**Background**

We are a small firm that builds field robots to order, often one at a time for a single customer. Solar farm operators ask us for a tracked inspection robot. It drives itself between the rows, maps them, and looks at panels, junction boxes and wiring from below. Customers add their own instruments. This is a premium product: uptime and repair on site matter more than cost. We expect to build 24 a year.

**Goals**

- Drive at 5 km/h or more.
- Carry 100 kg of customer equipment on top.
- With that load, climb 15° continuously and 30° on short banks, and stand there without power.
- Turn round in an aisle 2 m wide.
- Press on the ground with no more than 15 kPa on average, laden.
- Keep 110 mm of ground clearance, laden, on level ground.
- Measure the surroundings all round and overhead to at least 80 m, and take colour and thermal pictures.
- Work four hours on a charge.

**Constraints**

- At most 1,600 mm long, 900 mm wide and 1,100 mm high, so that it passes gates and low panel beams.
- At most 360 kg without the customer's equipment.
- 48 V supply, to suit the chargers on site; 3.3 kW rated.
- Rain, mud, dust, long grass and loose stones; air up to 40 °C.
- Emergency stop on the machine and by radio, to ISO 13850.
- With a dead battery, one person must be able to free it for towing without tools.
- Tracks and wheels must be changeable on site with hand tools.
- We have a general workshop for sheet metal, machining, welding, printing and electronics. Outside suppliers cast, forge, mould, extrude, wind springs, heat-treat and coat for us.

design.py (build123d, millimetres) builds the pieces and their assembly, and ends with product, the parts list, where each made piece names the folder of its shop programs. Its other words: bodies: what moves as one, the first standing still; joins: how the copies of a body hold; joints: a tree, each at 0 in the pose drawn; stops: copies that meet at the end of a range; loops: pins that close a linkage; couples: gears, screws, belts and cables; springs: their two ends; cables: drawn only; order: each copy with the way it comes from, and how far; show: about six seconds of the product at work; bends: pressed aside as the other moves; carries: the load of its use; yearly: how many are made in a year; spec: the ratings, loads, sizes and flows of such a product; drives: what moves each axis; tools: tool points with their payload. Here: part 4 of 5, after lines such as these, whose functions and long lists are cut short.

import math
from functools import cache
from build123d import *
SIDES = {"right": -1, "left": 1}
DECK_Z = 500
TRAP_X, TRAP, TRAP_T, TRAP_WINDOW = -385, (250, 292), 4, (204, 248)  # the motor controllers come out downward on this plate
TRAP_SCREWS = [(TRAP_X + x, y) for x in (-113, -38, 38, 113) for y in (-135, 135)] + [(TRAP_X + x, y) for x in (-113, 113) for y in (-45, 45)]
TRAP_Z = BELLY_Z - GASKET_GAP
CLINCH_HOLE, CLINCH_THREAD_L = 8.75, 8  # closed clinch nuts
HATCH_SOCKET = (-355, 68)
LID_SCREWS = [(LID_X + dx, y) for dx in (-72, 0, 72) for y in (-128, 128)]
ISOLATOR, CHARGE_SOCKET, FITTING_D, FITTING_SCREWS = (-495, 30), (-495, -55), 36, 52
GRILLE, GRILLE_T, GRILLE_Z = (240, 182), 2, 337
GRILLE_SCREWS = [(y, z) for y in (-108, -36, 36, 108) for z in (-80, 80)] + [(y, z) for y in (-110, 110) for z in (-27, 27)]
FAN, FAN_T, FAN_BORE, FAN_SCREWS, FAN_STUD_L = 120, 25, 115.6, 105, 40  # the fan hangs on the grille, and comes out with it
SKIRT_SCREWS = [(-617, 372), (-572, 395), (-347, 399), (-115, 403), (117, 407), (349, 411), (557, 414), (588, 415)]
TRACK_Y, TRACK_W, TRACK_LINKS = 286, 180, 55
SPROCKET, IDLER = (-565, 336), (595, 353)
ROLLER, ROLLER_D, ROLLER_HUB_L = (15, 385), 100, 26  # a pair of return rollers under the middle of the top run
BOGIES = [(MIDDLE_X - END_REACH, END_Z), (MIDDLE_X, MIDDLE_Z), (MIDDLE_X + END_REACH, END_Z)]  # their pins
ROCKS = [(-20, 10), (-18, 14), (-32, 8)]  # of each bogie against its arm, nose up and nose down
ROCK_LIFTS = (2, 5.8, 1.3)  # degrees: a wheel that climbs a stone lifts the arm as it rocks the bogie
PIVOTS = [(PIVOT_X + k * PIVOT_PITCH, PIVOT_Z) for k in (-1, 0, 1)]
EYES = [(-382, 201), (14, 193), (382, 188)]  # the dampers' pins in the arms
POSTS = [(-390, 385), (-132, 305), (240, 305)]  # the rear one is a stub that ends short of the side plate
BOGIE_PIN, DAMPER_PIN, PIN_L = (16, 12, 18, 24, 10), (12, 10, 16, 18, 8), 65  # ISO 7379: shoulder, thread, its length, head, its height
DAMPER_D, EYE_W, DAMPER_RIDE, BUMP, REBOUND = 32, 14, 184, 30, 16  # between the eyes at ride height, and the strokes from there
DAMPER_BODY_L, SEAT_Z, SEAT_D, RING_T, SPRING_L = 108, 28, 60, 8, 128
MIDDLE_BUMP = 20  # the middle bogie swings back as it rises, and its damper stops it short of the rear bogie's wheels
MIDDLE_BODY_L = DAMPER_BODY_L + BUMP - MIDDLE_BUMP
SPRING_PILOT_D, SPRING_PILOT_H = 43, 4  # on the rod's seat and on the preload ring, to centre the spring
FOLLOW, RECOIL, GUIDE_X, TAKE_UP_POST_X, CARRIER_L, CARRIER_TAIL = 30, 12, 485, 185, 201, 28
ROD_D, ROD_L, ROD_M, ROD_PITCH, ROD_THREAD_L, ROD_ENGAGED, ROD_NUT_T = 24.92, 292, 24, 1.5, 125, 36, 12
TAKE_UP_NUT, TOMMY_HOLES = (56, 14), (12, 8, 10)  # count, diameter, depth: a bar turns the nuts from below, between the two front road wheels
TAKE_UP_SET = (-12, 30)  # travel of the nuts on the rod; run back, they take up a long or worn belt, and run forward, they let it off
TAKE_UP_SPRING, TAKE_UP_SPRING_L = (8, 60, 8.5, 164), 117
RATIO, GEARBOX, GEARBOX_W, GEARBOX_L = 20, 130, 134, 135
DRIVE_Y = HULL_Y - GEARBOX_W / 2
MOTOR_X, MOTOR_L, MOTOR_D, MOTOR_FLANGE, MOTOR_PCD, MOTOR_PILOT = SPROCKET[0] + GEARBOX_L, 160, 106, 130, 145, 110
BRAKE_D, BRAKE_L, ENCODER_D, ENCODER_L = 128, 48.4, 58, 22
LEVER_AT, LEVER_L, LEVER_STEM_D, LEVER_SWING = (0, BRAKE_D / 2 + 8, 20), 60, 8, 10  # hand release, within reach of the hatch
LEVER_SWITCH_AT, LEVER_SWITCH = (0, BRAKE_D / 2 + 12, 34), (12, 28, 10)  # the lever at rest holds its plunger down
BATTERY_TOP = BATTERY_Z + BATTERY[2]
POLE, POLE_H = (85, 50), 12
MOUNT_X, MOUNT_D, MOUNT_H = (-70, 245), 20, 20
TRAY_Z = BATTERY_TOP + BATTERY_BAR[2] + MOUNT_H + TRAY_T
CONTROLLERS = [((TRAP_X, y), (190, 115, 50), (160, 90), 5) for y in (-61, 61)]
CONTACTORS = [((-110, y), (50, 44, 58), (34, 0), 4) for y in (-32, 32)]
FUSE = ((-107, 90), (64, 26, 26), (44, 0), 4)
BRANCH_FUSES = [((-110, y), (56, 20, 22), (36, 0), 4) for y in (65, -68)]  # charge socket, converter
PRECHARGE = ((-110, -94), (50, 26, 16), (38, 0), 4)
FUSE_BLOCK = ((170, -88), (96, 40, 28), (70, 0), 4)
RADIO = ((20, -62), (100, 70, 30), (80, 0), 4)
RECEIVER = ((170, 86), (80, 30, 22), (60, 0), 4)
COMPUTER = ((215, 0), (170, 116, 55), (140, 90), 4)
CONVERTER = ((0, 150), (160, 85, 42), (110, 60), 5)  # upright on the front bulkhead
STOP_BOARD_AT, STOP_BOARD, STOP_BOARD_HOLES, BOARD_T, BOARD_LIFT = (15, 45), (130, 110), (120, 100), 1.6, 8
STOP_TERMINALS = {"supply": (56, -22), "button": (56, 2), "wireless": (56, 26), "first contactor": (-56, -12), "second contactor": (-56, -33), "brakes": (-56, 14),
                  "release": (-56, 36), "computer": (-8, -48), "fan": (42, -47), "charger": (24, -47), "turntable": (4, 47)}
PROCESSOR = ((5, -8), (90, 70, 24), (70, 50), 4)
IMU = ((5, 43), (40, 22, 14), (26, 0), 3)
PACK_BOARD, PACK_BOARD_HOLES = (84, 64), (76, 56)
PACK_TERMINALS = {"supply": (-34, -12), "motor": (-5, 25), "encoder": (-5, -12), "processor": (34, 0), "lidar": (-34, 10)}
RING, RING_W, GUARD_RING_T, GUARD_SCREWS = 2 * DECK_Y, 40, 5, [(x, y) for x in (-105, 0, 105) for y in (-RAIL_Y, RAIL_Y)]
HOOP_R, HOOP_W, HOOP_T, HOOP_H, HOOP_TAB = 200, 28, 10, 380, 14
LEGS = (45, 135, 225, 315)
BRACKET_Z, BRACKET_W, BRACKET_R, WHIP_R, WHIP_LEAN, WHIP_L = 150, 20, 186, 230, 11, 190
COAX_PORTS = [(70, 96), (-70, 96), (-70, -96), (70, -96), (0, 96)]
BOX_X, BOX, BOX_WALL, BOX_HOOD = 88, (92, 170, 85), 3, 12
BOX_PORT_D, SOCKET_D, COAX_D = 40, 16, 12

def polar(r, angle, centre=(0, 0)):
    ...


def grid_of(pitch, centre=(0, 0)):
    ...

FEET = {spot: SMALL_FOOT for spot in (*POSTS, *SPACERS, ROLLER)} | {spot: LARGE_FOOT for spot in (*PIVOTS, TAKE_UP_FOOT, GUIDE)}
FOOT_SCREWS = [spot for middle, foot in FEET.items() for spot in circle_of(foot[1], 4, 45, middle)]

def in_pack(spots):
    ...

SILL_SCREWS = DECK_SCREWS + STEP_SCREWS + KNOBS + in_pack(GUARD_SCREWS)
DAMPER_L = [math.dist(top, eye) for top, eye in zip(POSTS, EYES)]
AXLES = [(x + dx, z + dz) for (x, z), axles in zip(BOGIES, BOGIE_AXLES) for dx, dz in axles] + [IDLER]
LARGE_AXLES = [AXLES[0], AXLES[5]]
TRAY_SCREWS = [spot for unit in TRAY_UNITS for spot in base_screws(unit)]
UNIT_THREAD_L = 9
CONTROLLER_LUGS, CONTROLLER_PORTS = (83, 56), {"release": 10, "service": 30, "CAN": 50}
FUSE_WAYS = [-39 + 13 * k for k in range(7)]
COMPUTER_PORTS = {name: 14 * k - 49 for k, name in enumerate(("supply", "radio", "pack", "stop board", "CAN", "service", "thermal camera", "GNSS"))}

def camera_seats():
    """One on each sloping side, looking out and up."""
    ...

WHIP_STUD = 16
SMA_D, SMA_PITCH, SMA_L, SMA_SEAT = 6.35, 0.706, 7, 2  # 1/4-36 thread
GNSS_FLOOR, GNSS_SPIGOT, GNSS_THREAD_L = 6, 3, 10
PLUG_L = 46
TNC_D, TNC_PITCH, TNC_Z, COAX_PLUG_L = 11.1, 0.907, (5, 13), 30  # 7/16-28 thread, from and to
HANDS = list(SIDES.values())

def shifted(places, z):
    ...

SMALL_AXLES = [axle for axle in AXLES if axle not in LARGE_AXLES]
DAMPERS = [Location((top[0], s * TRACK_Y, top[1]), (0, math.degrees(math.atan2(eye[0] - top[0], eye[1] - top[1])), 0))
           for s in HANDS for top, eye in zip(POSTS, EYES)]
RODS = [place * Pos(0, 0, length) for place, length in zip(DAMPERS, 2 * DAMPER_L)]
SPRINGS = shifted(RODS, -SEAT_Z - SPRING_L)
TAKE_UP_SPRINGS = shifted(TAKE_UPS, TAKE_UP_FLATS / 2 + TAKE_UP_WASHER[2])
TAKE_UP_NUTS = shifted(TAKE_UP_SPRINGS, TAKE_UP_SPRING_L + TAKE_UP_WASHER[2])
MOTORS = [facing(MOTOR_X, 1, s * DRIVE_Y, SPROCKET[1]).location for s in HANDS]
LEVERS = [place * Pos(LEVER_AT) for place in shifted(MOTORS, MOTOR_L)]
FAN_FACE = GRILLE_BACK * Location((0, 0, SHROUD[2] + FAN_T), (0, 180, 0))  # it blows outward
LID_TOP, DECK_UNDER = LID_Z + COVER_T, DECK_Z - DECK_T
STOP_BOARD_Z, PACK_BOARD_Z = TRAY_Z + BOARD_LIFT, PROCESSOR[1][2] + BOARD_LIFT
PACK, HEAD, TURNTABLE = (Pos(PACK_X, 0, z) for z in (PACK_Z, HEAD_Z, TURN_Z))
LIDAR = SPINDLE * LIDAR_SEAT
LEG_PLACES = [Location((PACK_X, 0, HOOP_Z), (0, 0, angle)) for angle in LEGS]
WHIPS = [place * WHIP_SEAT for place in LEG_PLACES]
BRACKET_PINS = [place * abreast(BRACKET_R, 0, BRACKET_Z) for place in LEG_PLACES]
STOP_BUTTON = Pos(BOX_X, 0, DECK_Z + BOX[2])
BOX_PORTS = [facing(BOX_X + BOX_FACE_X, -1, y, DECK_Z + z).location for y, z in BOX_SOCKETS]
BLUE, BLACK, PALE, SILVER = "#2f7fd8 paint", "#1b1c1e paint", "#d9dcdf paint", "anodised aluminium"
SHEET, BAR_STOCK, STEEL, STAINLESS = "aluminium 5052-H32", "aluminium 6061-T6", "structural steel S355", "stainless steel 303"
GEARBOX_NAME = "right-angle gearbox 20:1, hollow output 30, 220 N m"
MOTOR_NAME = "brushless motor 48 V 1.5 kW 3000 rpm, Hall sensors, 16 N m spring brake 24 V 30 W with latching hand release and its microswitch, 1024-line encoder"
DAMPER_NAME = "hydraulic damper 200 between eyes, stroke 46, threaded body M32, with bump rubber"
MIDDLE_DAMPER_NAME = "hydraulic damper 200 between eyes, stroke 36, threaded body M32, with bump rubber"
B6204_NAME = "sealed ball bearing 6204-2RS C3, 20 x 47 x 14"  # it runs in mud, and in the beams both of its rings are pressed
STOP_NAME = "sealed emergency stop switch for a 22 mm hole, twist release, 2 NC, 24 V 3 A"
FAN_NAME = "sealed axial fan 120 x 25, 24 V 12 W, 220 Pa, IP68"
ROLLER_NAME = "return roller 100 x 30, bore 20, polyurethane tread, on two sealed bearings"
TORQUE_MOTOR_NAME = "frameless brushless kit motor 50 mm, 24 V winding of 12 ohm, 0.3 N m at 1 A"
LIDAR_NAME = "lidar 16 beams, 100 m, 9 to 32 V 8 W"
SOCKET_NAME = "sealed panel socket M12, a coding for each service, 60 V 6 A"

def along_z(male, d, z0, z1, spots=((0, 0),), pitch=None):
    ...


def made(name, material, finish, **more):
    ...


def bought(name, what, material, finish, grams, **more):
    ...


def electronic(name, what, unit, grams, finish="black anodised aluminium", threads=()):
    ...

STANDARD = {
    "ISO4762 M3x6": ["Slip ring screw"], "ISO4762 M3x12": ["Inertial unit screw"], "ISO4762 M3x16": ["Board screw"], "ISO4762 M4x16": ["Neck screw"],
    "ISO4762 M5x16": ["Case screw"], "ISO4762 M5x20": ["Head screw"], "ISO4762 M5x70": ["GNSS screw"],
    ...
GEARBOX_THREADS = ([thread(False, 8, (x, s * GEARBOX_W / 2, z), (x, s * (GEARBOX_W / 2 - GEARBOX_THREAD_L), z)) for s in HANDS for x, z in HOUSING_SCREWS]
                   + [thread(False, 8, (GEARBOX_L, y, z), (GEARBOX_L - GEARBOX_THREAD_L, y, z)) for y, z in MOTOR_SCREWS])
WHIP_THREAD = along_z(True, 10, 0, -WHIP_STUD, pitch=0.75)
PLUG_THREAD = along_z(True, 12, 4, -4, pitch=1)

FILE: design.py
PIECES = {name: entry for entries in [
    *[made(name, BAR_STOCK, BLUE) for name in ("Hull side", "Deck rail")],
    *[made(name, SHEET, BLUE) for name in ("Belly", "Rear wall", "Nose", "Rear step", "Front step", "Rear bulkhead", "Front bulkhead", "Drive shelf", "Controller plate",
                                           "Side plate")],
    *[made(name, SHEET, BLACK) for name in ("Deck", "Rear lid", "Right fender", "Left fender", "Guard ring", "Lower hoop", "Upper hoop")],
    made("Grille", SHEET, "#33362f paint"),
    made("Hatch", SHEET, "#d5dff0 paint"),
    *[made(name, SHEET, "aluminium") for name in ("Tray", "End cap")],
    made("Pack base", SHEET, PALE),
    *[made(name, "foam", "black closed-cell foam") for name in ("Deck gasket", "Lid gasket", "Grille gasket", "Belly gasket")],  # EPDM sponge
    made("Vent filter", "foam", "grey open-cell foam"),  # reticulated polyurethane, 20 pores an inch
    made("Battery mat", "rubber EPDM", "black rubber"),
    *[made(name, BAR_STOCK, "aluminium") for name in ("Battery bar", "Battery post", "Pack spacer")],
    *[made(name, BAR_STOCK, "black anodised aluminium") for name in ("End beam", "Middle beam", "Idler carrier", "Plate spacer", "Post sleeve", "Pivot sleeve",
                                                                     "Roller sleeve", "Take-up post", "Inner housing", "Outer housing")],
    made("Pack case", BAR_STOCK, "#b9bcc0 paint"),
    made("Load bar", BAR_STOCK, "black anodised aluminium"),
    *[made(name, BAR_STOCK, SILVER) for name in ("Camera head", "Turntable housing")],
    *[made(name, "alloy steel 42CrMo4", "blackened steel") for name in ("Pivot stub", "Guide pin", "Damper post", "Damper stub", "Roller stub", "Drive shaft", "Axle")],
    made("Take-up rod", "alloy steel 42CrMo4", "zinc steel", threads=along_z(True, ROD_M, ROD_L - ROD_THREAD_L, ROD_L, pitch=ROD_PITCH)),
    made("Sprocket hub", "steel C45", "blackened steel"),
    *[made(name, STEEL, BLACK) for name in ("Rear arm plate", "Middle arm plate", "Front arm plate", "Arm web", "Arm tube")],
    *[made(name, "stainless steel 304", "stainless steel") for name in ("Pivot cap", "Sprocket ring", "Take-up washer")],
    *[made(name, STAINLESS, "stainless steel") for name in ("Spindle", "Sprocket sleeve")],
    made("Take-up nut", "steel C45", "zinc steel", threads=along_z(False, ROD_M, 0, TAKE_UP_NUT[1], pitch=ROD_PITCH)),
    made("Slide block", "acetal (POM)", "black plastic"),
    made("Sprocket", "HDPE", "black plastic"),
    *[made(name, "PA6-GF30", "black plastic") for name in ("Small wheel", "Large wheel")],
    *[made(name, "rubber NR", "black rubber") for name in ("Small tyre", "Large tyre")],
    *[made(name, "spring steel", BLACK) for name in ("Rear spring", "Middle spring", "Front spring", "Take-up spring")],  # chrome-silicon wire, ends closed and ground, peened and set
    made("Cradle", "PA12", "#dfe0dc plastic"),
    made("GNSS mount", "PA12", "white plastic"),
    *[made(name, "PA12", "black plastic") for name in ("Antenna bracket", "Louvre", "Fan shroud")],
    made("Junction box", "PA12", "#55585a plastic"),
    *[made(name, "FR4", "green plastic") for name in ("Stop board", "Turntable board")],
    *[{name: {"bought": what, **({"finish": "stainless steel"} if what.startswith("ISO7380") else {})}} for what, names in STANDARD.items() for name in names],
    bought("Track", "corded rubber track 180 wide, 55 links, with drive bars and guide horns", "rubber", "#2b2926 rubber", 17000),
    bought("Gearbox case", GEARBOX_NAME, "aluminium", "grey paint", 8600, threads=GEARBOX_THREADS),
    bought("Gearbox output", GEARBOX_NAME, "steel", "steel", 1200),
    bought("Gearbox input", GEARBOX_NAME, "steel", "steel", 900),
    bought("Gearbox cover", GEARBOX_NAME, "PP", "black plastic", 8),
    bought("Motor stator", MOTOR_NAME, "aluminium", "black paint", 4600),
    bought("Motor rotor", MOTOR_NAME, "steel", "steel", 2400),
    bought("Brake body", MOTOR_NAME, "steel", "zinc steel", 2400),
    bought("Brake disc", MOTOR_NAME, "steel", "steel", 150),
    bought("Brake lever", MOTOR_NAME, "steel", "zinc steel", 55),
    bought("Motor encoder", MOTOR_NAME, "aluminium", "black plastic", 110),
    bought("Damper body", DAMPER_NAME, "aluminium", "black anodised aluminium", 170, threads=along_z(True, DAMPER_D, 16, DAMPER_BODY_L, pitch=1.5)),
    bought("Damper rod", DAMPER_NAME, "steel", "chrome", 280),
    bought("Bump rubber", DAMPER_NAME, "rubber", "black rubber", 5),
    bought("Middle damper body", MIDDLE_DAMPER_NAME, "aluminium", "black anodised aluminium", 200, threads=along_z(True, DAMPER_D, 16, MIDDLE_BODY_L, pitch=1.5)),
    bought("Middle damper rod", MIDDLE_DAMPER_NAME, "steel", "chrome", 275),
    bought("Middle bump rubber", MIDDLE_DAMPER_NAME, "rubber", "black rubber", 5),
    bought("Preload ring", "spring seat ring M32 x 1.5, for springs of 44 inside", "aluminium", "black anodised aluminium", 45, threads=along_z(False, DAMPER_D, 0, RING_T + SPRING_PILOT_H, pitch=1.5)),
    bought("Recoil buffer", "polyurethane spring tube 40 x 26 x 117, 95 Shore A, 400 N/mm", "TPU", "#c0391e rubber", 100),
    bought("Return roller", ROLLER_NAME, "PA6", "black plastic", 170),
    bought("Roller bearing", ROLLER_NAME, "steel", "steel", 100),
    bought("Arm bush", "flanged plain bush 30 x 34 x 26, flange 42, plastic", "acetal (POM)", "grey plastic", 9),  # a filled bearing polymer
    bought("Bogie bush", "flanged plain bush 16 x 18 x 17, flange 24, plastic", "acetal (POM)", "grey plastic", 1.6),  # the same polymer
    bought("Rod bush", "flanged plain bush 25 x 28 x 21.5, flange 35, plastic", "acetal (POM)", "grey plastic", 4.6),  # the same polymer
    bought("Bogie pin", "shoulder screw 16 x 65, M12, ISO 7379, 12.9, zinc flake", "steel", "zinc steel", 148, threads=along_z(True, BOGIE_PIN[1], 0, -BOGIE_PIN[2])),
    bought("Damper pin", "shoulder screw 12 x 65, M10, ISO 7379, 12.9, zinc flake", "steel", "zinc steel", 80, threads=along_z(True, DAMPER_PIN[1], 0, -DAMPER_PIN[2])),
    bought("Stop dowel", "slotted spring pin ISO 8752 10 x 65, heavy duty, 70 kN, zinc flake", "spring steel", "zinc steel", 24),
    bought("Clinch nut", "blind self-clinching nut M6, closed end", "stainless steel", "stainless steel", 7, threads=along_z(False, 6, -1.4, CLINCH_THREAD_L)),
    bought("Gasket limiter", "spacer washer 6.4 x 10 x 2", "stainless steel", "stainless steel", 0.7),
    bought("Edge trim", "clip-on edge trim for 5 sheet, 268 long", "rubber EPDM", "black rubber", 25),
    *[bought(name, "hexagon screw M8 x 20 with captive washer 24 x 2 and threadlocker patch, ISO 10644 L, 8.8", "steel", "zinc steel", 19, threads=along_z(True, 8, 0, -18))
      for name in ("Wheel screw", "Stub screw")],
    bought("Outer housing screw", "flanged button head screw M6 x 20, ISO 7380-2", "stainless steel", "stainless steel", 6, threads=along_z(True, 6, 0, -20)),
    bought("Cradle limiter", "brass compression limiter 4.3 x 6 x 5", "brass", "brass", 0.6),
    bought("Cable seal", "single wire seal for a cable of 4 in a bore of 8, silicone", "silicone", "black rubber", 0.5),
    bought("Drain valve", "duckbill drain valve for a 12 hole in 5 sheet", "rubber EPDM", "black rubber", 1),
    *[bought(f"{where} bearing {ring} ring", B6204_NAME, "bearing steel 100Cr6", "steel", grams) for where in ("Wheel", "Plate") for ring, grams in (("outer", 74), ("inner", 36))],
    bought("Drive bearing outer ring", "sealed ball bearing 6207-2RS, 35 x 72 x 17", "bearing steel 100Cr6", "steel", 190),
    bought("Drive bearing inner ring", "sealed ball bearing 6207-2RS, 35 x 72 x 17", "bearing steel 100Cr6", "steel", 95),
    *[bought(f"Turntable bearing {ring} ring", "thin section bearing 30 x 42 x 7, radial, 2.9 kN", "bearing steel 100Cr6", "steel", 12) for ring in ("outer", "inner")],
    bought("Gearbox key", "parallel key DIN6885 A 8 x 7 x 50, steel C45", "steel C45", "steel", 21),
    bought("Hub key", "parallel key DIN6885 A 10 x 8 x 50, steel C45", "steel C45", "steel", 30),
    bought("Shaft circlip", "shaft circlip DIN 471 35 x 1.5, groove 33 x 1.6", "spring steel", "blackened steel", 4, flexible=True),
    bought("Spindle circlip", "shaft circlip DIN 471 30 x 1.5, groove 28.6 x 1.6", "spring steel", "blackened steel", 3.3, flexible=True),
    bought("Bore circlip", "bore circlip DIN 472 72 x 2.5, groove 75 x 2.65", "spring steel", "blackened steel", 20, flexible=True),
    bought("Shaft seal", "rotary shaft seal 40 x 62 x 7, type AS, nbr", "rubber NBR", "black rubber", 27),
    bought("V-ring", "V-ring seal VA 40, nbr", "rubber NBR", "black rubber", 4),
    bought("Grommet", "rubber grommet, bore 4, for a 6.5 hole in 3 sheet", "rubber EPDM", "black rubber", 0.3),
    bought("Hatch knob", "star knob 32, M6x16 stud, DIN 6336", "PA6", "black plastic", 15, threads=along_z(True, 6, 0, -16)),
    bought("Tray mount", "rubber buffer mount 20 x 20 M6, stud 8 mm and tapped hole", "rubber", "black rubber", 16,
           threads=along_z(True, 6, 0, -8) + along_z(False, 6, MOUNT_H, MOUNT_H - 8)),
    bought("Board spacer", "aluminium round spacer M3 x 8, plain, outside 6", "aluminium", "aluminium", 0.4),
    bought("Lidar screw", "socket cap screw 1/4-20 UNC x 5/8", "stainless steel", "stainless steel", 6, threads=along_z(True, 6.35, 0, -15.9, pitch=1.27)),
    bought("Battery", "lithium iron phosphate battery 12.8 V 80 Ah, 100 A, 200 A for seconds, for four in series, with terminal caps", "ABS", "dark grey plastic", 9000),
    electronic("Motor controller", "sealed brushless motor controller 48 V 120 A, IP65, CAN, service port, inhibit input, brake release contact", CONTROLLERS[0], 1500),
    electronic("Converter", "isolated DC converter 48 V to 24 V 360 W", CONVERTER, 800),
    electronic("Contactor", "contactor 48 V 200 A, coil 24 V 3 W, sealed, mirror contact", CONTACTORS[0], 380, "black plastic"),
    electronic("Precharge resistor", "aluminium-housed resistor 22 ohm 50 W", PRECHARGE, 40, "gold anodised aluminium"),
    electronic("Main fuse", "bolt-down fuse 150 A 58 V in its holder", FUSE, 90, "black plastic"),
    electronic("Charge fuse", "bolt-down fuse 30 A 58 V in its holder", BRANCH_FUSES[0], 40, "black plastic"),
    electronic("Converter fuse", "bolt-down fuse 15 A 58 V in its holder", BRANCH_FUSES[1], 40, "black plastic"),
    electronic("Fuse block", "electronic fuse block 6 ways with return bar, self-resetting, 32 V", FUSE_BLOCK, 150, "black plastic"),
    electronic("Mesh radio", "mesh radio 2 x 2 MIMO, 24 V 20 W", RADIO, 350),
    electronic("Stop receiver", "wireless stop receiver, two channels, two antennas, 24 V 2 W", RECEIVER, 90, "yellow plastic"),
    electronic("Computer", "fanless navigation computer with GNSS receiver, CAN and Ethernet, 24 V 65 W", COMPUTER, 1500),
    electronic("Processor", "embedded vision processor, 24 V 25 W", PROCESSOR, 260,
               threads=along_z(False, 3, PROCESSOR[1][2], PROCESSOR[1][2] - UNIT_THREAD_L, grid_of(PACK_BOARD_HOLES))),
    electronic("Inertial unit", "inertial measurement unit, 5 V 0.5 W", IMU, 20),
    bought("Isolator", "battery isolator switch 48 V 250 A, quarter turn", "PA6", "black plastic", 160),
    bought("Isolator key", "battery isolator switch 48 V 250 A, quarter turn", "PA6", "#b3201c plastic", 12),
    bought("Charge socket", "charging socket 60 V 25 A with pilot contacts and cap", "PA6", "black plastic", 80),
    bought("Charge cap", "charging socket 60 V 25 A with pilot contacts and cap", "PA6", "#b3201c plastic", 10),
    bought("Fan frame", FAN_NAME, "PBT-GF30", "black plastic", 102),
    bought("Fan rotor", FAN_NAME, "PBT-GF30", "black plastic", 70),
    bought("Camera", "colour camera module with wide lens, 5 V 1 W", "aluminium", "black plastic", 12),
    bought("Thermal camera", "thermal camera 640 x 512, 5 V 1.5 W", "aluminium", "black plastic", 60),
    bought("Wifi antenna", "wifi stick antenna 2.4 and 5 GHz", "ABS", "#b9b27a plastic", 10, threads=along_z(False, SMA_D, 0, SMA_L + 0.5, pitch=SMA_PITCH)),
    bought("Wifi socket", "sealed bulkhead socket RP-SMA on an M6 stud, with lead", "brass", "gold", 5,
           threads=along_z(True, 6, 0, -12) + along_z(True, SMA_D, SMA_SEAT, SMA_SEAT + SMA_L, pitch=SMA_PITCH)),
    bought("Coax socket", "sealed bulkhead socket TNC on an M12 x 1 stud, with lead", "brass", "nickel", 20,
           threads=along_z(True, COAX_D, 0, -8, pitch=1) + along_z(True, TNC_D, *TNC_Z, pitch=TNC_PITCH)),
    bought("Coax plug", "sealed cable plug TNC, with boot", "brass", "black plastic", 16, threads=along_z(False, TNC_D, *TNC_Z, pitch=TNC_PITCH)),
    bought("Turntable stator", TORQUE_MOTOR_NAME, "steel", "copper", 112),
    bought("Turntable rotor", TORQUE_MOTOR_NAME, "steel", "steel", 49),
    bought("Encoder reader", "hollow absolute magnetic encoder 50, bore 15, 14 bit, 5 V", "FR4", "green plastic", 12),
    bought("Encoder ring", "hollow absolute magnetic encoder 50, bore 15, 14 bit, 5 V", "steel", "steel", 18),
    bought("Slip ring body", "capsule slip ring 22, Ethernet and 4 x 2 A", "ABS", "black plastic", 18),
    bought("Slip ring rotor", "capsule slip ring 22, Ethernet and 4 x 2 A", "ABS", "black plastic", 4),
    bought("Lidar base", LIDAR_NAME, "aluminium", SILVER, 330, threads=along_z(False, 6.35, 0, 9, pitch=1.27)),
    bought("Lidar window", LIDAR_NAME, "PC", "#16264d plastic", 330),
    bought("Lidar top", LIDAR_NAME, "aluminium", SILVER, 170),
    bought("Front antenna", "whip antenna 2.4 GHz, 190 long, on a bulkhead stud", "PA6", "black plastic", 70, threads=WHIP_THREAD),
    bought("Rear antenna", "slim whip antenna 2.4 GHz, 190 long, on a bulkhead stud", "PA6", "black plastic", 50, threads=WHIP_THREAD),
    bought("GNSS antenna", "GNSS antenna 76, dual band, 5 V, M5 in its base", "ASA", "white plastic", 140, threads=along_z(False, 5, -GNSS_SPIGOT, GNSS_THREAD_L - GNSS_SPIGOT)),
    bought("Stop button body", STOP_NAME, "PA6", "#d8c9a0 plastic", 14, threads=along_z(True, 22, -13, -0.5, pitch=1.5)),
    bought("Stop button head", STOP_NAME, "PA6", "#c0391e plastic", 9),
    bought("Stop button nut", STOP_NAME, "PA6", "grey plastic", 4, threads=along_z(False, 22, 0, 5, pitch=1.5)),
    bought("Stop button contacts", STOP_NAME, "PA6", "grey plastic", 28),
    bought("Socket", SOCKET_NAME, "brass", "nickel", 21, threads=along_z(True, SOCKET_D, -15, 0, pitch=1.5) + along_z(False, 12, -5, 4, pitch=1)),
    bought("Socket nut", "panel nut M16 x 1.5", "brass", "nickel", 2.8, threads=along_z(False, SOCKET_D, 0, 3, pitch=1.5)),
    bought("Plug", "moulded cable plug M12, straight, 60 V 6 A", "TPU", "black plastic", 20, threads=PLUG_THREAD),
    bought("Angled plug", "moulded cable plug M12, angled, 60 V 6 A", "TPU", "black plastic", 20, threads=PLUG_THREAD),
] for name, entry in entries.items()}


# ---------------------------------------------------------------- bodies, joints and order

def nth(name, k=0, each=1):
    """The copies of the k-th set."""
    return [f"{name}-{k * each + n + 1}" for n in range(each)]


def one(name, k=0):
    return nth(name, k)[0]


def every(name, count):
    return nth(name, 0, count)


def put(copies, way=(0, 0, 1), travel=60):
    return {"put": [copies] if isinstance(copies, str) else copies, "from": [round(v, 4) for v in way], "travel": travel}


def led(copies, *path):
    return {"put": [copies] if isinstance(copies, str) else copies, "path": [list(move) for move in path]}


def group(name, *steps):
    return {"group": name, "steps": list(steps)}


def first(*copies):
    return {"put": list(copies)}


def way_of(place, sign=1):
    return tuple(sign * Plane(place).z_dir)


def at_of(place):
    return list(place.position)


def hinge(name, on, at, axis=(0, 1, 0), **more):
    return {"name": name, "type": "hinge", "on": on, "moves": name, "at": list(at), "axis": list(axis), **more}


def swing(k, length):
    """The angle through which arm k rises until its damper has this length."""
    a, b = math.dist(PIVOTS[k], POSTS[k]), math.dist(PIVOTS[k], EYES[k])
    included = [math.degrees(math.acos((a * a + b * b - c * c) / (2 * a * b))) for c in (DAMPER_L[k], length)]
    return round(included[0] - included[1], 2)


BELOW, AHEAD, BEHIND = (0, 0, -1), (1, 0, 0), (-1, 0, 0)
BODIES, JOINS, JOINTS, STOPS, LOOPS, COUPLES, COILS, BENDS, DRIVES = {"hull": []}, [], [], [], [], [], [], [], []
OUTER_WHEELS = {side: [] for side in SIDES}  # they go on after the track


def wheel_set(side, j, body, holder):
    """Adds the axle of two wheels to a body; gives the steps for its bearings and for its inner wheel."""
    i, s = HANDS.index(SIDES[side]), SIDES[side]
    a, (x, z), ways = i * len(AXLES) + j, AXLES[j], [(0, s, 0), (0, -s, 0)]
    size, kind = ("Large", LARGE_AXLES) if AXLES[j] in LARGE_AXLES else ("Small", SMALL_AXLES)
    name = f"{side} idler" if AXLES[j] == IDLER else f"{side} road wheel {j + 1}"
    wheels, tyres = (nth(f"{size} {what}", i * len(kind) + kind.index(AXLES[j]), 2) for what in ("wheel", "tyre"))
    outer, inner, screws = (nth(what, a, 2) for what in ("Wheel bearing outer ring", "Wheel bearing inner ring", "Wheel screw"))
    BODIES[name] = [one("Axle", a), *inner, *wheels, *tyres, *screws]
    BODIES[body] += outer
    JOINS.extend([[ring, holder, "press"] for ring in outer] + [[ring, one("Axle", a), "press"] for ring in inner] + [[t, w, "glue"] for t, w in zip(tyres, wheels)])
    JOINTS.append(hinge(name, body, (x, s * TRACK_Y, z)))
    COUPLES.append({"follows": name, "drive": f"{side} track", "between": [tyres[0], one("Sprocket", i)], "belt": one("Track", i)})
    BENDS.extend([one("Track", i), copy] for copy in tyres if body == f"{side} bogie 2")
    bearings = [put([outer[1], inner[1]], ways[1], 30), put(one("Axle", a), ways[0], 120), put([outer[0], inner[0]], ways[0], 80)]
    fitting = [[group(f"{name} {n + 1}", first(wheels[n]), put(tyres[n], way, 40)), put(f"@{name} {n + 1}", way, 70), put(screws[n], way, 30)]
               for n, way in enumerate(ways)]
    OUTER_WHEELS[side] += fitting[0]
    return bearings, fitting[1]


def station(side, k):
    """A trailing arm with its damper and its bogie."""
    i, s = HANDS.index(SIDES[side]), SIDES[side]
    n, y, out, back = 3 * i + k, s * TRACK_Y, (0, s, 0), (0, -s, 0)
    arm, bogie, damper, rod = (f"{side} {what} {k + 1}" for what in ("arm", "bogie", "damper", "damper rod"))
    beam_copy = one("Middle beam", i) if k == 1 else one("End beam", 2 * i + k // 2)
    which = ("Rear", "Middle", "Front")[k]
    spring, plates, web, rock = one(f"{which} spring", i), nth(f"{which} arm plate", i, 2), one("Arm web", n), list(ROCKS[k])
    arm_bushes, bogie_bushes = (nth(what, n, 2) for what in ("Arm bush", "Bogie bush"))
    tube, dowel, ring = (one(what, n) for what in ("Arm tube", "Stop dowel", "Preload ring"))
    cylinder, piston, rubber = (one(f"Middle {what.lower()}", i) if k == 1 else one(what, 2 * i + k // 2) for what in ("Damper body", "Damper rod", "Bump rubber"))
    BODIES[arm] = [*plates, web, tube, *arm_bushes, *[one(what, n) for what in ("Bogie pin", "Bogie pin nut", "Damper pin", "Damper pin nut")]]
    BODIES[bogie], BODIES[damper], BODIES[rod] = [beam_copy, dowel, *bogie_bushes], [cylinder, ring], [piston, rubber]
    JOINS.extend([[plate, copy, "weld"] for plate in plates for copy in (tube, web)] + [[bush, tube, "press"] for bush in arm_bushes]
                 + [[copy, beam_copy, "press"] for copy in (*bogie_bushes, dowel)])
    longest, shortest, axis = DAMPER_RIDE + REBOUND, DAMPER_RIDE - (MIDDLE_BUMP if k == 1 else BUMP), way_of(DAMPERS[n])
    travel = [swing(k, longest), swing(k, shortest)]
    JOINTS.extend([hinge(arm, "hull", (PIVOTS[k][0], y, PIVOTS[k][1]), range=travel),
                   hinge(bogie, arm, (BOGIES[k][0], y, BOGIES[k][1]), range=rock, holds_by="load", after={arm: ROCK_LIFTS[k]}),
                   hinge(damper, "hull", at_of(DAMPERS[n])),
                   {"name": rod, "type": "slide", "on": damper, "moves": rod, "at": at_of(RODS[n]), "axis": list(axis),
                    "range": [shortest - DAMPER_L[k], longest - DAMPER_L[k]]}])
    LOOPS.append({"between": [rod, arm], "at": at_of(RODS[n]), "axis": [0, 1, 0]})
    STOPS.extend([*[{"joint": arm, "at": angle, "between": [piston, cylinder]} for angle in travel],
                  *[{"joint": bogie, "at": angle, "between": [dowel, plates[0]]} for angle in rock]])
    BENDS.append([rubber, cylinder])
    COILS.append({"copy": spring, "from": [damper, at_of(SPRINGS[n])], "to": [rod, at_of(SPRINGS[n] * Pos(0, 0, SPRING_L))]})
    sets = [wheel_set(side, 2 * k + j, bogie, beam_copy) for j in (0, 1)]
    return [group(arm, first(tube), put(plates[0], (0, -1, 0), 20), put(web, (0, 1, 0), 20), put(plates[1], (0, 1, 0), 20),
                  put(arm_bushes[0], out, 30), put(arm_bushes[1], back, 30),
                  group(bogie, first(beam_copy), put(bogie_bushes[0], out, 25), put(bogie_bushes[1], back, 25), *sets[0][0], *sets[1][0]),
                  put(f"@{bogie}", BELOW, 100), put(one("Bogie pin", n), out, 90), put(one("Bogie pin nut", n), back, 25), put(dowel, out, 70),
                  group(damper, first(cylinder, piston, rubber), put(spring, way_of(DAMPERS[n], -1), 180), put(ring, way_of(DAMPERS[n], -1), 60)),
                  put(f"@{damper}", way_of(DAMPERS[n], -1), 200), put(one("Damper pin", n), out, 90), put(one("Damper pin nut", n), back, 25),
                  *sets[0][1], *sets[1][1]),
            put(f"@{arm}", out, 230), put(one("Post sleeve", 2 * i + k - 1) if k else one("Stub screw", i), out, 100)]


def take_up(side):
    """The idler on its carrier, and the spring that keeps the track taut; the two nuts, jammed together, set its force."""
    i, s = HANDS.index(SIDES[side]), SIDES[side]
    slide, setting, lock, out = f"{side} take-up", f"{side} take-up nut", f"{side} lock nut", (0, s, 0)
    holder, block, rod, rod_nut, spring, buffer = (one(what, i) for what in ("Idler carrier", "Slide block", "Take-up rod", "Rod nut", "Take-up spring", "Recoil buffer"))
    washers, nuts = nth("Take-up washer", i, 2), nth("Take-up nut", i, 2)
    BODIES[slide], BODIES[setting], BODIES[lock] = [holder, rod, rod_nut], [nuts[0], washers[1]], [nuts[1]]
    tight, off = (360 * travel / ROD_PITCH for travel in TAKE_UP_SET)
    screw = {"type": "screw", "on": slide, "at": at_of(TAKE_UP_NUTS[i]), "axis": list(AHEAD), "pitch": ROD_PITCH, "holds_by": nuts}
    JOINTS.extend([{"name": slide, "type": "slide", "on": "hull", "moves": slide, "at": [GUIDE_X, s * TRACK_Y, IDLER[1]], "axis": list(AHEAD),
                    "range": [-RECOIL, FOLLOW], "holds_by": "load"},
                   {"name": lock, "moves": lock, "range": [0, off], **screw},
                   {"name": setting, "moves": setting, "range": [tight, off], "after": {lock: off}, **screw}])
    JOINS.append([buffer, washers[0], "glue"])
    STOPS.extend({"joint": slide, "at": end, "between": [holder, block]} for end in (-RECOIL, FOLLOW))
    COILS.append({"copy": spring, "from": ["hull", at_of(TAKE_UP_SPRINGS[i])], "to": [setting, at_of(TAKE_UP_SPRINGS[i] * Pos(0, 0, TAKE_UP_SPRING_L))]})
    BENDS.append([buffer, washers[1]])
    bearings, wheels = wheel_set(side, len(AXLES) - 1, slide, holder)
    return [group(setting, first(rod), put(nuts[0], AHEAD, 120), put(nuts[1], AHEAD, 120), put(rod_nut, AHEAD),
                  *[put(copy, BEHIND, 190) for copy in (washers[1], buffer, spring, washers[0])]),
            put(f"@{setting}", AHEAD, 560), put(one("Guide pin", i), out, 20), put(nth("Foot screw", len(FEET) * (i + 1) - 1, 4), out, 30),
            group(slide, first(holder), *bearings, *wheels), led(f"@{slide}", (ROD_ENGAGED + 4, 0, 0), (0, 230 * s, 0)), put(block, out)]


def return_rollers(side):
    i, s = HANDS.index(SIDES[side]), SIDES[side]
    out, rollers, bearings = (0, s, 0), nth("Return roller", i, 2), nth("Roller bearing", i, 2)
    for which, roller in zip(("outer", "inner"), rollers):
        name = f"{side} {which} return roller"
        BODIES[name] = [roller]
        JOINTS.append(hinge(name, "hull", (ROLLER[0], s * TRACK_Y, ROLLER[1])))
        COUPLES.append({"follows": name, "drive": f"{side} track", "between": [roller, one("Sprocket", i)], "belt": one("Track", i)})
    OUTER_WHEELS[side] += [put([rollers[0], bearings[0]], out, 40), put(one("Stub screw", 2 + i), out, 30)]
    return [put([rollers[1], bearings[1]], out, 180), put(one("Roller sleeve", i), out, 150)]


def track_drive(side):
    i, s = HANDS.index(SIDES[side]), SIDES[side]
    name, rotor_name, out, back = f"{side} track", f"{side} motor", (0, s, 0), (0, -s, 0)
    gearbox = [one(f"Gearbox {what}", i) for what in ("case", "output", "input")]
    motor = [one(what, i) for what in ("Motor stator", "Motor rotor", "Brake body", "Brake disc", "Motor encoder", "Brake lever")]
    shaft, housing, hub, clips = one("Drive shaft", i), one("Inner housing", i), one("Sprocket hub", i), nth("Shaft circlip", i, 2)
    main, end = ([one(f"{what} bearing {ring} ring", i) for ring in ("outer", "inner")] for what in ("Drive", "Plate"))
    BODIES[name] = [shaft, gearbox[1], hub, *clips, main[1], end[1], *nth("Sprocket screw", i, 6), *nth("Sprocket sleeve", i, 6),
                    *[one(what, i) for what in ("Gearbox key", "Hub key", "Sprocket", "Sprocket ring")]]
    BODIES[rotor_name], BODIES[f"{side} brake release"] = [motor[1], motor[3], gearbox[2]], [motor[5]]
    JOINS.extend([[one("Shaft seal", i), housing, "press"], [main[1], shaft, "press"], [end[1], shaft, "press"]])
    JOINTS.extend([hinge(name, "hull", (SPROCKET[0], s * TRACK_Y, SPROCKET[1])), hinge(rotor_name, "hull", at_of(MOTORS[i]), AHEAD),
                   hinge(f"{side} brake release", "hull", at_of(LEVERS[i]), range=[-LEVER_SWING, 0], holds_by=[motor[2], motor[5]])])
    COUPLES.append({"follows": rotor_name, "drive": name, "ratio": RATIO, "between": [gearbox[2], gearbox[1]], "unit": True})
    # 4.8 N m x 20 x 0.9 through the gearbox; the controller's limit of 80 A sets the peak
    DRIVES.append({"joint": name, "by": motor[:2], "rated": 86, "peak": 200, "speed": 900, "brake": True})
    return [group(rotor_name, first(*gearbox), put(motor, AHEAD), put(nth("Motor screw", i, 4), AHEAD, 240), put(one("Gearbox cover", i), back, 10)),
            led(f"@{rotor_name}", (0, -22 * s, 0), (400, 0, 0), (0, 0, 260)),
            group(name, first(housing), put(main, back, 40), put(one("Bore circlip", i), back, 20), put(one("Shaft seal", i), out, 20),
                  put(shaft, out, 190), put(clips[0], back, 150), put([one("Gearbox key", i), one("Hub key", i)], AHEAD, 15)),
            put(f"@{name}", out, 150), put(nth("Housing screw", i, 6), out, 45),
            group(f"{side} sprocket", first(hub), put(one("Sprocket", i), out), put(nth("Sprocket sleeve", i, 6), out),
                  put(one("Sprocket ring", i), out, 10), put(nth("Sprocket screw", i, 6), out, 75)),
            put(f"@{side} sprocket", out, 140), put(clips[1], out, 70), put(end, out, 25), put(one("Outer housing", i), out, 25)]


def running_gear(side):
    i, s = HANDS.index(SIDES[side]), SIDES[side]
    out = (0, s, 0)
    post, bush = one("Take-up post", i), one("Rod bush", i)
    JOINS.append([bush, post, "press"])
    return [put([*nth("Pivot stub", i, 3), one("Damper stub", i), *nth("Damper post", i, 2), *nth("Plate spacer", i, 2), one("Roller stub", i)], out, 20),
            group(post, first(post), put(bush, BEHIND, 25)), put(f"@{post}", out, 20), put(nth("Foot screw", i, len(FOOT_SCREWS))[:-4], out, 30),
            *[step for k in range(3) for step in station(side, k)], *take_up(side), *return_rollers(side),
            put([*nth("Pivot cap", i, 3), one("Pivot cap", 6 + i)], out, 10),
            put([*nth("Pivot screw", i, 2), one("Pivot screw", 4 + i), one("Pivot sleeve", i)], out, 30)]


def closing(side):
    i, s = HANDS.index(SIDES[side]), SIDES[side]
    out, fender = (0, s, 0), f"{side.capitalize()} fender-1"
    return [put(one("Track", i), out, 200), *OUTER_WHEELS[side], put(one("Side plate", i), out, 20),
            put([*nth("Plate screw", i, 4), one("Long plate screw", i)], out, 90), put(nth("Outer housing screw", i, 3), out, 25),
            put(fender, travel=160), put(nth("Skirt screw", i, len(SKIRT_SCREWS)), out, 20), put(nth("Fender screw", i, 4), out, 240)]


PANELS = ["Belly-1", "Rear wall-1", "Nose-1", "Rear step-1", "Front step-1", "Rear bulkhead-1", "Front bulkhead-1", "Drive shelf-1"]
CLINCHED = {"Rear wall-1": every("Clinch nut", 6), "Rear step-1": nth("Clinch nut", 3, 2), "Front step-1": nth("Clinch nut", 4, 2),
            "Belly-1": every("Clinch nut", 10 + len(TRAP_SCREWS))[10:]}
HULL_STEPS = [first("Hull side-1"), *[group(panel, first(panel), put(nuts, (0, 0, 1) if panel == "Belly-1" else BELOW, 15)) for panel, nuts in CLINCHED.items()],
              *[put("@" + copy if copy in CLINCHED else copy, (0, 1, 0), 20) for copy in PANELS + ["Hull side-2"]], put(every("Deck rail", 2), travel=40)]
JOINS += [[copy, panel, "crimp"] for panel, nuts in CLINCHED.items() for copy in nuts]  # clinched: the sheet flows into a groove of the nut
JOINS += [[copy, side, "weld"] for copy in PANELS for side in every("Hull side", 2)]
JOINS += [[one("Deck rail", i), one("Hull side", i), "weld"] for i in (0, 1)]
JOINS += [[PANELS[a], PANELS[b], "weld"] for a, b in ((0, 1), (0, 2), (1, 3), (2, 4), (0, 5), (0, 6))]

JOINS += [["Battery mat-1", "Belly-1", "glue"], ["Edge trim-1", "Front bulkhead-1", "clamp"], *[[copy, "Grille-1", "press"] for copy in every("Fan stud", 4)]]

# These faces are bedded in a sealant that stays soft, and only their screws hold them
BEDDED = {"Pivot stub": 3, "Damper post": 2, "Damper stub": 1, "Roller stub": 1, "Guide pin": 1, "Take-up post": 1, "Plate spacer": 2, "Inner housing": 1}
JOINS += [[copy, one("Hull side", i), "glue"] for name, each in BEDDED.items() for i in (0, 1) for copy in nth(name, i, each)]
JOINS += [[a, b, "glue"] for a, b in (("Pack case-1", "Pack base-1"), ("Camera head-1", "Pack case-1"), ("Turntable housing-1", "Camera head-1"),
                                      ("Isolator-1", "Rear lid-1"), ("Charge socket-1", "Rear lid-1"))]
JOINS += [[copy, "Deck-1", "glue"] for copy in ["Junction box-1", *every("Pack spacer", 4)]]
JOINS += [[copy, "Belly-1", "glue"] for copy in every("Battery post", 4)] + [[copy, "Controller plate-1", "glue"] for copy in every("Motor controller", 2)]

FITTING_STEPS = [
    put("Edge trim-1", travel=70), put(every("Drain valve", 2), BELOW, 15),
    put("Vent filter-1", AHEAD, 30), put("Louvre-1", AHEAD, 30), put(every("Louvre screw", 4), AHEAD, 35),
    led("Converter-1", (10, 0, 0), (0, 0, 260)), put(every("Converter screw", 4), BEHIND, 20)]

BAY_STEPS = [
    put(["Battery mat-1", *every("Battery post", 4)], travel=360), put(every("Belly screw", 4), BELOW, 30),
    led(nth("Battery", 1, 2), (0, -20, 0), (0, 0, 360)),
    {**led(nth("Battery", 0, 2), (0, 5, 0), (0, 0, 360)), "aside": {copy: [0, 4, 0] for copy in nth("Battery", 1, 2)}},
    put(every("Battery bar", 2), travel=150), put(every("Bar screw", 4) + every("Tray mount", 4), travel=140),
    group("tray", first("Tray-1"), put([*every("Contactor", 2), "Precharge resistor-1", "Main fuse-1", "Charge fuse-1", "Converter fuse-1", "Fuse block-1"], travel=20),
          put(["Mesh radio-1", "Stop receiver-1", "Computer-1", *every("Board spacer", 4)], travel=20),
          put(every("Unit screw", len(TRAY_SCREWS)), BELOW, 30), put("Stop board-1", travel=60), put(every("Board screw", 4))),
    put("@tray", travel=140), put(every("Tray screw", 4), travel=120)]

LIDAR_PARTS = ["Lidar base-1", "Lidar window-1", "Lidar top-1"]
TURN_RINGS = [[one(f"Turntable bearing {ring} ring", k) for ring in ("outer", "inner")] for k in (0, 1)]
BODIES["lidar turntable"] = ["Spindle-1", "Spindle circlip-1", "V-ring-1", "Turntable rotor-1", "Encoder ring-1", "Slip ring rotor-1", "Cradle-1", "Cradle dowel-1",
                             *every("Cradle limiter", 3), *every("Cradle screw", 3), "Cable seal-1",
                             "Lidar dowel-1", "Lidar screw-1", *LIDAR_PARTS, *[rings[1] for rings in TURN_RINGS]]
BODIES |= {"fan": ["Fan rotor-1"], "stop button": ["Stop button head-1"], "isolator": ["Isolator key-1"]}
JOINTS += [hinge("lidar turntable", "hull", at_of(TURNTABLE), (0, 0, 1)), hinge("fan", "hull", at_of(FAN_FACE), AHEAD),
           hinge("isolator", "hull", (*ISOLATOR, LID_TOP), (0, 0, 1), range=[0, 90], holds_by=["Isolator-1", "Isolator key-1"]),
           {"name": "stop button", "type": "slide", "on": "hull", "moves": "stop button", "at": at_of(STOP_BUTTON), "axis": list(BELOW), "range": [0, 5],
            "holds_by": ["Stop button body-1", "Stop button head-1"]}]
DRIVES.append({"joint": "lidar turntable", "by": ["Turntable stator-1", "Turntable rotor-1"], "rated": 0.3, "peak": 0.3, "speed": 180})  # at the driver's 1 A
JOINS += [[copy, "Turntable housing-1", "glue"] for copy in ("Turntable stator-1", "Encoder reader-1")]
JOINS += [[copy, "Spindle-1", "glue"] for copy in ("Turntable rotor-1", "Encoder ring-1", "Slip ring rotor-1")]
JOINS += [join for outer, inner in TURN_RINGS for join in ([outer, "Turntable housing-1", "glue"], [inner, "Spindle-1", "glue"])]
JOINS += [["V-ring-1", "Spindle-1", "press"], ["Lidar dowel-1", "Cradle-1", "glue"], ["Thermal camera-1", "Pack case-1", "glue"], ["Lower hoop-1", "Upper hoop-1", "weld"],
          *[[copy, "Guard ring-1", "weld"] for copy in ("Lower hoop-1", "Upper hoop-1")], *[[copy, "Camera head-1", "glue"] for copy in every("Camera", 4)]]
JOINS += [["Cradle dowel-1", "Spindle-1", "glue"], ["Cable seal-1", "Spindle-1", "press"]]
JOINS += [[copy, "Junction box-1", "press"] for copy in every("Box insert", 4)]  # knurled, and melted in

# The base goes on last: every lead hangs out of the open case, and is plugged in on the bench
PACK_STEPS = group(
    "pack", first("Pack case-1"), put("Thermal camera-1", AHEAD, 30), put([one("Socket", 5), one("Socket", 6), "Wifi socket-1"], BEHIND, 25),
    put("Camera head-1", travel=20), put(every("Head screw", 4)),
    *[put(one("Camera", k), way_of(seat), 35) for k, seat in enumerate(camera_seats())],
    group("turntable", first("Turntable housing-1"), put(TURN_RINGS[0], BELOW), put(TURN_RINGS[1], travel=15),
          group("spindle", first("Spindle-1"), put("V-ring-1", travel=25), put("Cradle dowel-1", travel=15)),
          put("@spindle", travel=80), put("Spindle circlip-1", BELOW),
          put(["Turntable stator-1", "Turntable rotor-1"], BELOW), put(["Encoder reader-1", "Encoder ring-1"], BELOW, 20),
          group("end cap", first("End cap-1"), put(every("Grommet", 2), BELOW, 10)), put("@end cap", BELOW, 10), put(every("End cap screw", 4), BELOW, 15),
          put(["Slip ring body-1", "Slip ring rotor-1"], BELOW, 20), put(every("Slip ring screw", 2), BELOW, 30)),
    put("@turntable", travel=100), put(every("Neck screw", 4), travel=25), put("Cable seal-1", travel=15),
    group("cradle", first("Cradle-1"), put(every("Cradle limiter", 3), BELOW, 20), put("Lidar dowel-1", way_of(LIDAR), 15)),
    put("@cradle", travel=30), put(every("Cradle screw", 3), travel=80), put(LIDAR_PARTS, way_of(LIDAR), 15), put("Lidar screw-1", way_of(LIDAR, -1), 50),
    group("pack base", first("Pack base-1"), put(["Processor-1", "Inertial unit-1"], travel=20), put(every("Processor screw", 4) + every("Inertial unit screw", 2), BELOW, 20),
          put(nth("Board spacer", 1, 4), travel=10), put("Turntable board-1", travel=10), put(nth("Board screw", 1, 4), travel=20)),
    put("@pack base", BELOW), put(every("Case screw", 4), BELOW, 20))

LIMITERS = every("Gasket limiter", len(GRILLE_SCREWS + LID_SCREWS + SILL_SCREWS + TRAP_SCREWS))
DECK_STEPS = [
    group("controllers", first("Controller plate-1"), put(every("Motor controller", 2), travel=20), put(every("Controller screw", 8), BELOW, 20)),
    put("Belly gasket-1", BELOW, 20), put(LIMITERS[-len(TRAP_SCREWS):], BELOW, 20), put("@controllers", BELOW, 80), put(every("Controller plate screw", len(TRAP_SCREWS)), BELOW, 25),
    group("fan", first("Grille-1"), put(every("Fan stud", 4), BEHIND, 45), put("Fan shroud-1", AHEAD, 45), put(["Fan frame-1", "Fan rotor-1"], AHEAD, 40),
          put(every("Fan nut", 4), AHEAD, 15)),
    put("Grille gasket-1", BEHIND, 40), put(LIMITERS[:len(GRILLE_SCREWS)], BEHIND, 40), put("@fan", BEHIND, 80), put(every("Grille screw", len(GRILLE_SCREWS)), BEHIND, 40),
    group("lid", first("Rear lid-1"), put(["Isolator-1", "Isolator key-1"]), put(["Charge socket-1", "Charge cap-1"]), put(every("Fitting screw", 4), travel=25),
          put(every("Fitting nut", 4), BELOW, 50)),
    put("Lid gasket-1"), put("Deck gasket-1", travel=20), put(LIMITERS[len(GRILLE_SCREWS):-len(TRAP_SCREWS)], travel=20), put("@lid", travel=90), put(every("Lid screw", 6)),
    group("deck", first("Deck-1"), put(every("Coax socket", len(COAX_PORTS)) + every("Pack spacer", 4), travel=20), PACK_STEPS, put("@pack", travel=20),
          put(every("Pack screw", 4)), put(every("Pack nut", 4), BELOW, 25),
          group("box", first("Junction box-1"), put(every("Box insert", 4), BELOW, 15), put(every("Socket", 4), BEHIND, 35), put(every("Socket nut", 4), AHEAD, 12),
                put(["Stop button body-1", "Stop button head-1"], travel=20), put("Stop button nut-1", BELOW, 90), put("Stop button contacts-1", BELOW, 90)),
          put("@box", travel=20), put(every("Box screw", 4), BELOW, 20)),
    put("@deck", travel=30), put(every("Deck screw", 2), travel=30), put(every("Load bar", 2), travel=30), put(every("Load bar screw", 4), travel=50),
    group("guard", first("Guard ring-1"), put("Lower hoop-1", travel=15), put("Upper hoop-1", travel=40),
          *[step for k, place in enumerate(BRACKET_PINS) for step in (
              put(one("Antenna bracket", k), polar(1, LEGS[k]) + (0,), 30), put(one("Bracket screw", k), way_of(place), 35), put(one("Bracket nut", k), way_of(place, -1), 15),
              put(("Front antenna-1", "Rear antenna-1", "Rear antenna-2", "Front antenna-2")[k], way_of(WHIPS[k]), 25), put(one("Antenna nut", k), way_of(WHIPS[k], -1), 15))],
          put("GNSS mount-1", travel=20), put("GNSS antenna-1", travel=10), put("GNSS screw-1", BELOW, 80)),
    put("@guard", travel=350), put(every("Guard screw", len(GUARD_SCREWS)) + every("Step screw", 2), travel=30), put(every("Coax plug", len(COAX_PORTS)), travel=15),
    put("Wifi antenna-1", BEHIND, 15), put(every("Plug", 6), BEHIND, 12),
    group("hatch", first("Hatch-1"), put(one("Socket", 4), travel=20), put(one("Socket nut", 4), BELOW, 15)),
    put("@hatch", travel=30), put(every("Hatch knob", 2) + ["Angled plug-1"], travel=20)]

ORDER = (HULL_STEPS + FITTING_STEPS + [step for build in (running_gear, track_drive) for side in SIDES for step in build(side)]
         + BAY_STEPS + [step for side in SIDES for step in closing(side)] + DECK_STEPS)

# ---------------------------------------------------------------- cables

def cable(d, *corners, finish="black rubber", body="hull"):
    """Straight runs from corner to corner, with bends as wide as the runs allow."""
    points = [Vector(corner) for corner in corners]
    runs = [b - a for a, b in zip(points, points[1:])]
    ways = [run.normalized() for run in runs]
    turns = [0] + [math.tan(math.radians(a.get_angle(b)) / 2) for a, b in zip(ways, ways[1:])] + [0]
    radii = [(run.length - 1) / max(a + b, 1e-6) for run, a, b in zip(runs, turns, turns[1:])]
    through = [(points[0], ways[0])]
    for k in range(1, len(runs)):
        cut = turns[k] * min(radii[k - 1], radii[k], 9 * d)
        through += [(points[k] - ways[k - 1] * cut, ways[k - 1]), (points[k] + ways[k] * cut, ways[k])][:2 if cut > 0.01 else 1]
    through.append((points[-1], ways[-1]))
    return {"d": d, "finish": finish, "through": [[body, [round(v, 2) for v in point], [round(v, 4) for v in way]] for point, way in through]}


def seen(frame, *points):
    return [tuple((frame * Pos(point)).position) for point in points]


def down_to(point, z):
    return [(*point[:2], z), point]


def stop_terminal(name):
    return STOP_BOARD_AT[0] + STOP_TERMINALS[name][0], STOP_BOARD_AT[1] + STOP_TERMINALS[name][1], STOP_BOARD_Z + BOARD_T


def pack_terminal(name):
    return PROCESSOR[0][0] + PACK_TERMINALS[name][0], PROCESSOR[0][1] + PACK_TERMINALS[name][1], PACK_BOARD_Z + BOARD_T


def into_computer(name, x=100):
    return (x, COMPUTER_PORTS[name], SOCKET_Z), (SOCKET_X, COMPUTER_PORTS[name], SOCKET_Z)


def up_from(way, z):
    """From a way of the fuse block."""
    return down_to((FUSE_BLOCK[0][0] + FUSE_WAYS[way], FUSE_BLOCK[0][1], TRAY_Z + 32), z)[::-1]


POWER_D, MOTOR_LEAD_D, RED, LUG_X = 9, 14, "red rubber", TRAP_X + CONTROLLER_LUGS[0]
POLE_Z, STUD_Z, LUG_Z, COIL_Z = BATTERY_TOP + POLE_H / 2, LID_TOP - 40, TRAY_Z + 58, TRAY_Z + 20
TERMINAL_X, TERMINAL_Z, SOCKET_X, SOCKET_Z, RADIO_X, RADIO_Z = LUG_X + 8, TRAP_Z + CONTROLLER_LUGS[1], 124, TRAY_Z + 30, 74, TRAY_Z + 12
CONVERTER_X, CONVERTER_Z, LOOM_Z, BRANCH_Z, RECEIVER_Z = 358, 351.5, 470, TRAY_Z + 22, TRAY_Z + 11
LINK_Z = LUG_Z + POWER_D / 2  # leads that cross the contactors' cases

POWER_CABLES = [
    *[cable(POWER_D, (64, y, POLE_Z), (111, y, POLE_Z)) for y in (-20, 20)], cable(POWER_D, (290, -11, POLE_Z), (290, 11, POLE_Z)),
    cable(POWER_D, (-124, 20, POLE_Z), (-178, 20, POLE_Z), (-178, 90, 421.5), (-136, 90, 421.5), finish=RED),
    cable(POWER_D, (-85, 90, 428.5), (-85, 90, 475), (-150, 90, 475), (-215, 45, 468), (-380, 39, STUD_Z), (-490, 39, STUD_Z), finish=RED),
    cable(POWER_D, (-490, 21, STUD_Z), (-330, 21, STUD_Z), (-210, 32, LUG_Z), (-132, 32, LUG_Z), finish=RED),
    cable(POWER_D, (-95, 25, LINK_Z), (-95, -25, LINK_Z), finish=RED),
    *[cable(3, (stud, -39, LINK_Z), *down_to((PRECHARGE[0][0] + end, PRECHARGE[0][1], TRAY_Z + 19), LINK_Z), finish=RED) for stud, end in ((-125, -10), (-100, 10))],
    cable(POWER_D, (-132, -32, LUG_Z), (-205, -19, LUG_Z), (-205, -19, TERMINAL_Z), (TERMINAL_X, -19, TERMINAL_Z), finish=RED),
    cable(POWER_D, (LUG_X, -11, TERMINAL_Z), (LUG_X, 11, TERMINAL_Z), finish=RED),
    cable(POWER_D, (-124, -20, POLE_Z), (-146, -20, POLE_Z), (-185, -20, POLE_Z), (-185, -47, TERMINAL_Z), (TERMINAL_X, -47, TERMINAL_Z)),
    cable(POWER_D, (LUG_X, -47, TERMINAL_Z + 8), (LUG_X, -47, 245), (LUG_X, 47, 245), (LUG_X, 47, TERMINAL_Z + 8)),
    cable(6, (-85, 83, TRAY_Z + 26), (-92, 70, BRANCH_Z), finish=RED),
    cable(6, (-133, 65, BRANCH_Z), (-165, 65, BRANCH_Z), (-230, 0, 412), (-400, -40, 412), (-460, -46, STUD_Z), (-490, -46, STUD_Z), finish=RED),
    cable(6, (-490, -64, STUD_Z), (-330, -50, STUD_Z), (-200, -42, 400), (-160, -25, 381), (-119, -20, BATTERY_TOP + POLE_H)),
    cable(5, (-125, 32, LUG_Z + 7), (-125, 32, 480), *down_to((-128, -68, BRANCH_Z + 5), 480), finish=RED),
    cable(5, (-92, -68, BRANCH_Z + 5), (-92, -68, LUG_Z), (-92, -122, LUG_Z), (CONVERTER_X, -122, LUG_Z), *down_to((CONVERTER_X, -63, CONVERTER_Z), 420), finish=RED),
    cable(5, (-115, -29, POLE_Z), (-130, -45, POLE_Z), (-160, -60, 380), (-160, -129, LUG_Z), (CONVERTER_X + 7, -129, LUG_Z), *down_to((CONVERTER_X, -56, CONVERTER_Z), 405)),
    cable(7, (CONVERTER_X, 60, CONVERTER_Z), (CONVERTER_X, 60, 425), (CONVERTER_X, 60, 462), *up_from(6, 462)[::-1]),
    *[cable(MOTOR_LEAD_D, (TERMINAL_X, s * 75, TERMINAL_Z), (-185, s * 90, TERMINAL_Z), (-185, s * 120, 455), (-287, s * 104, 455), (-287, s * 96, 408), finish="orange rubber")
      for s in HANDS]]


def to_controllers(port, y, *start, finish="black rubber"):
    """Down between the motors to the controller on that side, and from it to the other."""
    x, middle, z = TRAP_X + CONTROLLER_PORTS[port], CONTROLLERS[1][0][1], TERMINAL_Z - 2
    return [cable(5, *start, (x, y, 466), (x, y, 245), *down_to((x, math.copysign(middle, y), z + 6), 245), finish=finish),
            cable(5, (x, 6 - middle, z), (x, middle - 6, z), finish=finish)]


SWITCH_LEAD_Y = LEVER_SWITCH_AT[1] + 6
SIGNAL_CABLES = [
    *[cable(7, (-214, s * DRIVE_Y, 307), (-214, s * DRIVE_Y, 275), (-214, s * 103, TERMINAL_Z), (TERMINAL_X, s * 103, TERMINAL_Z), finish="grey rubber") for s in HANDS],
    *[cable(3, *seen(place, (0, SWITCH_LEAD_Y, LEVER_SWITCH_AT[2] + LEVER_SWITCH[2] / 2), *[(0, y, BRAKE_L + ENCODER_L / 2) for y in (SWITCH_LEAD_Y, ENCODER_D / 2)]))
      for place in shifted(MOTORS, MOTOR_L)],
    cable(4, (-248, 130, 381), (-248, 126, 440), (-50, 110, 440), *down_to(stop_terminal("brakes"), 440)),
    cable(4, (-248, -130, 381), (-248, -126, 440), (-60, -100, 444), *down_to(stop_terminal("brakes"), 444)),
    *[cable(4, (-80, y, COIL_Z), (-66, y, COIL_Z), (-66, (y + stop_terminal(name)[1]) / 2, 446), *down_to(stop_terminal(name), 446))
      for name, y in (("first contactor", 32), ("second contactor", -32))],
    *to_controllers("release", 8, *down_to(stop_terminal("release"), 468)[::-1], (-120, 8, 468)),
    *to_controllers("CAN", -8, *into_computer("CAN")[::-1], (100, -8, 474), finish="purple rubber"),
    *to_controllers("service", 16, (*HATCH_SOCKET, DECK_Z - 15), (*HATCH_SOCKET, 466), finish="white rubber"),
    cable(3, (CHARGE_SOCKET[0] + FITTING_D / 2, CHARGE_SOCKET[1], 442), (-400, -50, 442), (-200, -16, 478), *down_to(stop_terminal("charger"), 478)),
    cable(4, (BOX_X, 0, DECK_Z + BOX[2] - 47), (BOX_X, 0, 460), *down_to(stop_terminal("button"), 445)),
    cable(4, (125, 86, RECEIVER_Z), (100, 86, RECEIVER_Z), (95, 75, 436), *down_to(stop_terminal("wireless"), 436)),
    cable(4, *into_computer("stop board")[::-1], *down_to(stop_terminal("computer"), 436)),
    cable(4, *up_from(0, 456), *down_to(stop_terminal("supply"), 456)),
    cable(4, *up_from(1, 448), (105, -62, 448), *into_computer("supply", 105)),
    cable(3, *up_from(2, 462), (50, -108, 462), (50, -108, RADIO_Z), (50, -97, RADIO_Z)),
    cable(3, *down_to(stop_terminal("fan"), 466)[::-1], (-60, -52, 470), (-200, -52, 470), (-400, -18, 440), (-660, -8, 420), (-660, -8, GRILLE_Z + FAN / 2)),
    cable(5, (RADIO_X + 2, -36, RADIO_Z), (92, -36, RADIO_Z), *into_computer("radio", 106), finish="blue rubber")]


def box_lead(k, x, y, *rest):
    """From the back of a socket in the junction box down through the deck."""
    start = seen(BOX_PORTS[k], (0, 0, -15))[0]
    return cable(4, start, (x, *start[1:]), (x, y, DECK_Z + 8), *rest)


def plug_tail(port, length=40):
    return seen(port, (0, 0, PLUG_L), (0, 0, PLUG_L + length))


def antenna_leads(k):
    """From a whip down its leg to a plug on the deck; under it the front ones go on to the radio, the rear ones to the stop receiver."""
    (x, y), side = in_pack(COAX_PORTS)[k], (1, -1)[k % 2]
    end = [(RADIO_X, -50, RADIO_Z), (213, 93, RECEIVER_Z), (213, 79, RECEIVER_Z), (RADIO_X, -86, RADIO_Z)][k]
    bend = (end[0] + (27 if k in (1, 2) else 18), *end[1:])
    return [cable(5, *seen(WHIPS[k], (0, 0, -WHIP_STUD), (0, 0, -50)), *seen(LEG_PLACES[k], (HOOP_R + 2, side * 12, 62)), *down_to((x, y, COAX_TOP), DECK_Z + 62)),
            cable(5, (x, y, COAX_FOOT), (x, y, LOOM_Z), *([] if k == 1 else [(*bend[:2], LOOM_Z)]), bend, end)]


COAX_TOP, COAX_FOOT = DECK_Z + COAX_PLUG_L, DECK_Z - 8
GNSS_LEAD = [(r, 9, z) for r, z in [polar(BRACKET_R, angle, (0, HOOP_H - HOOP_R)) for angle in (68, 45, 22)]]
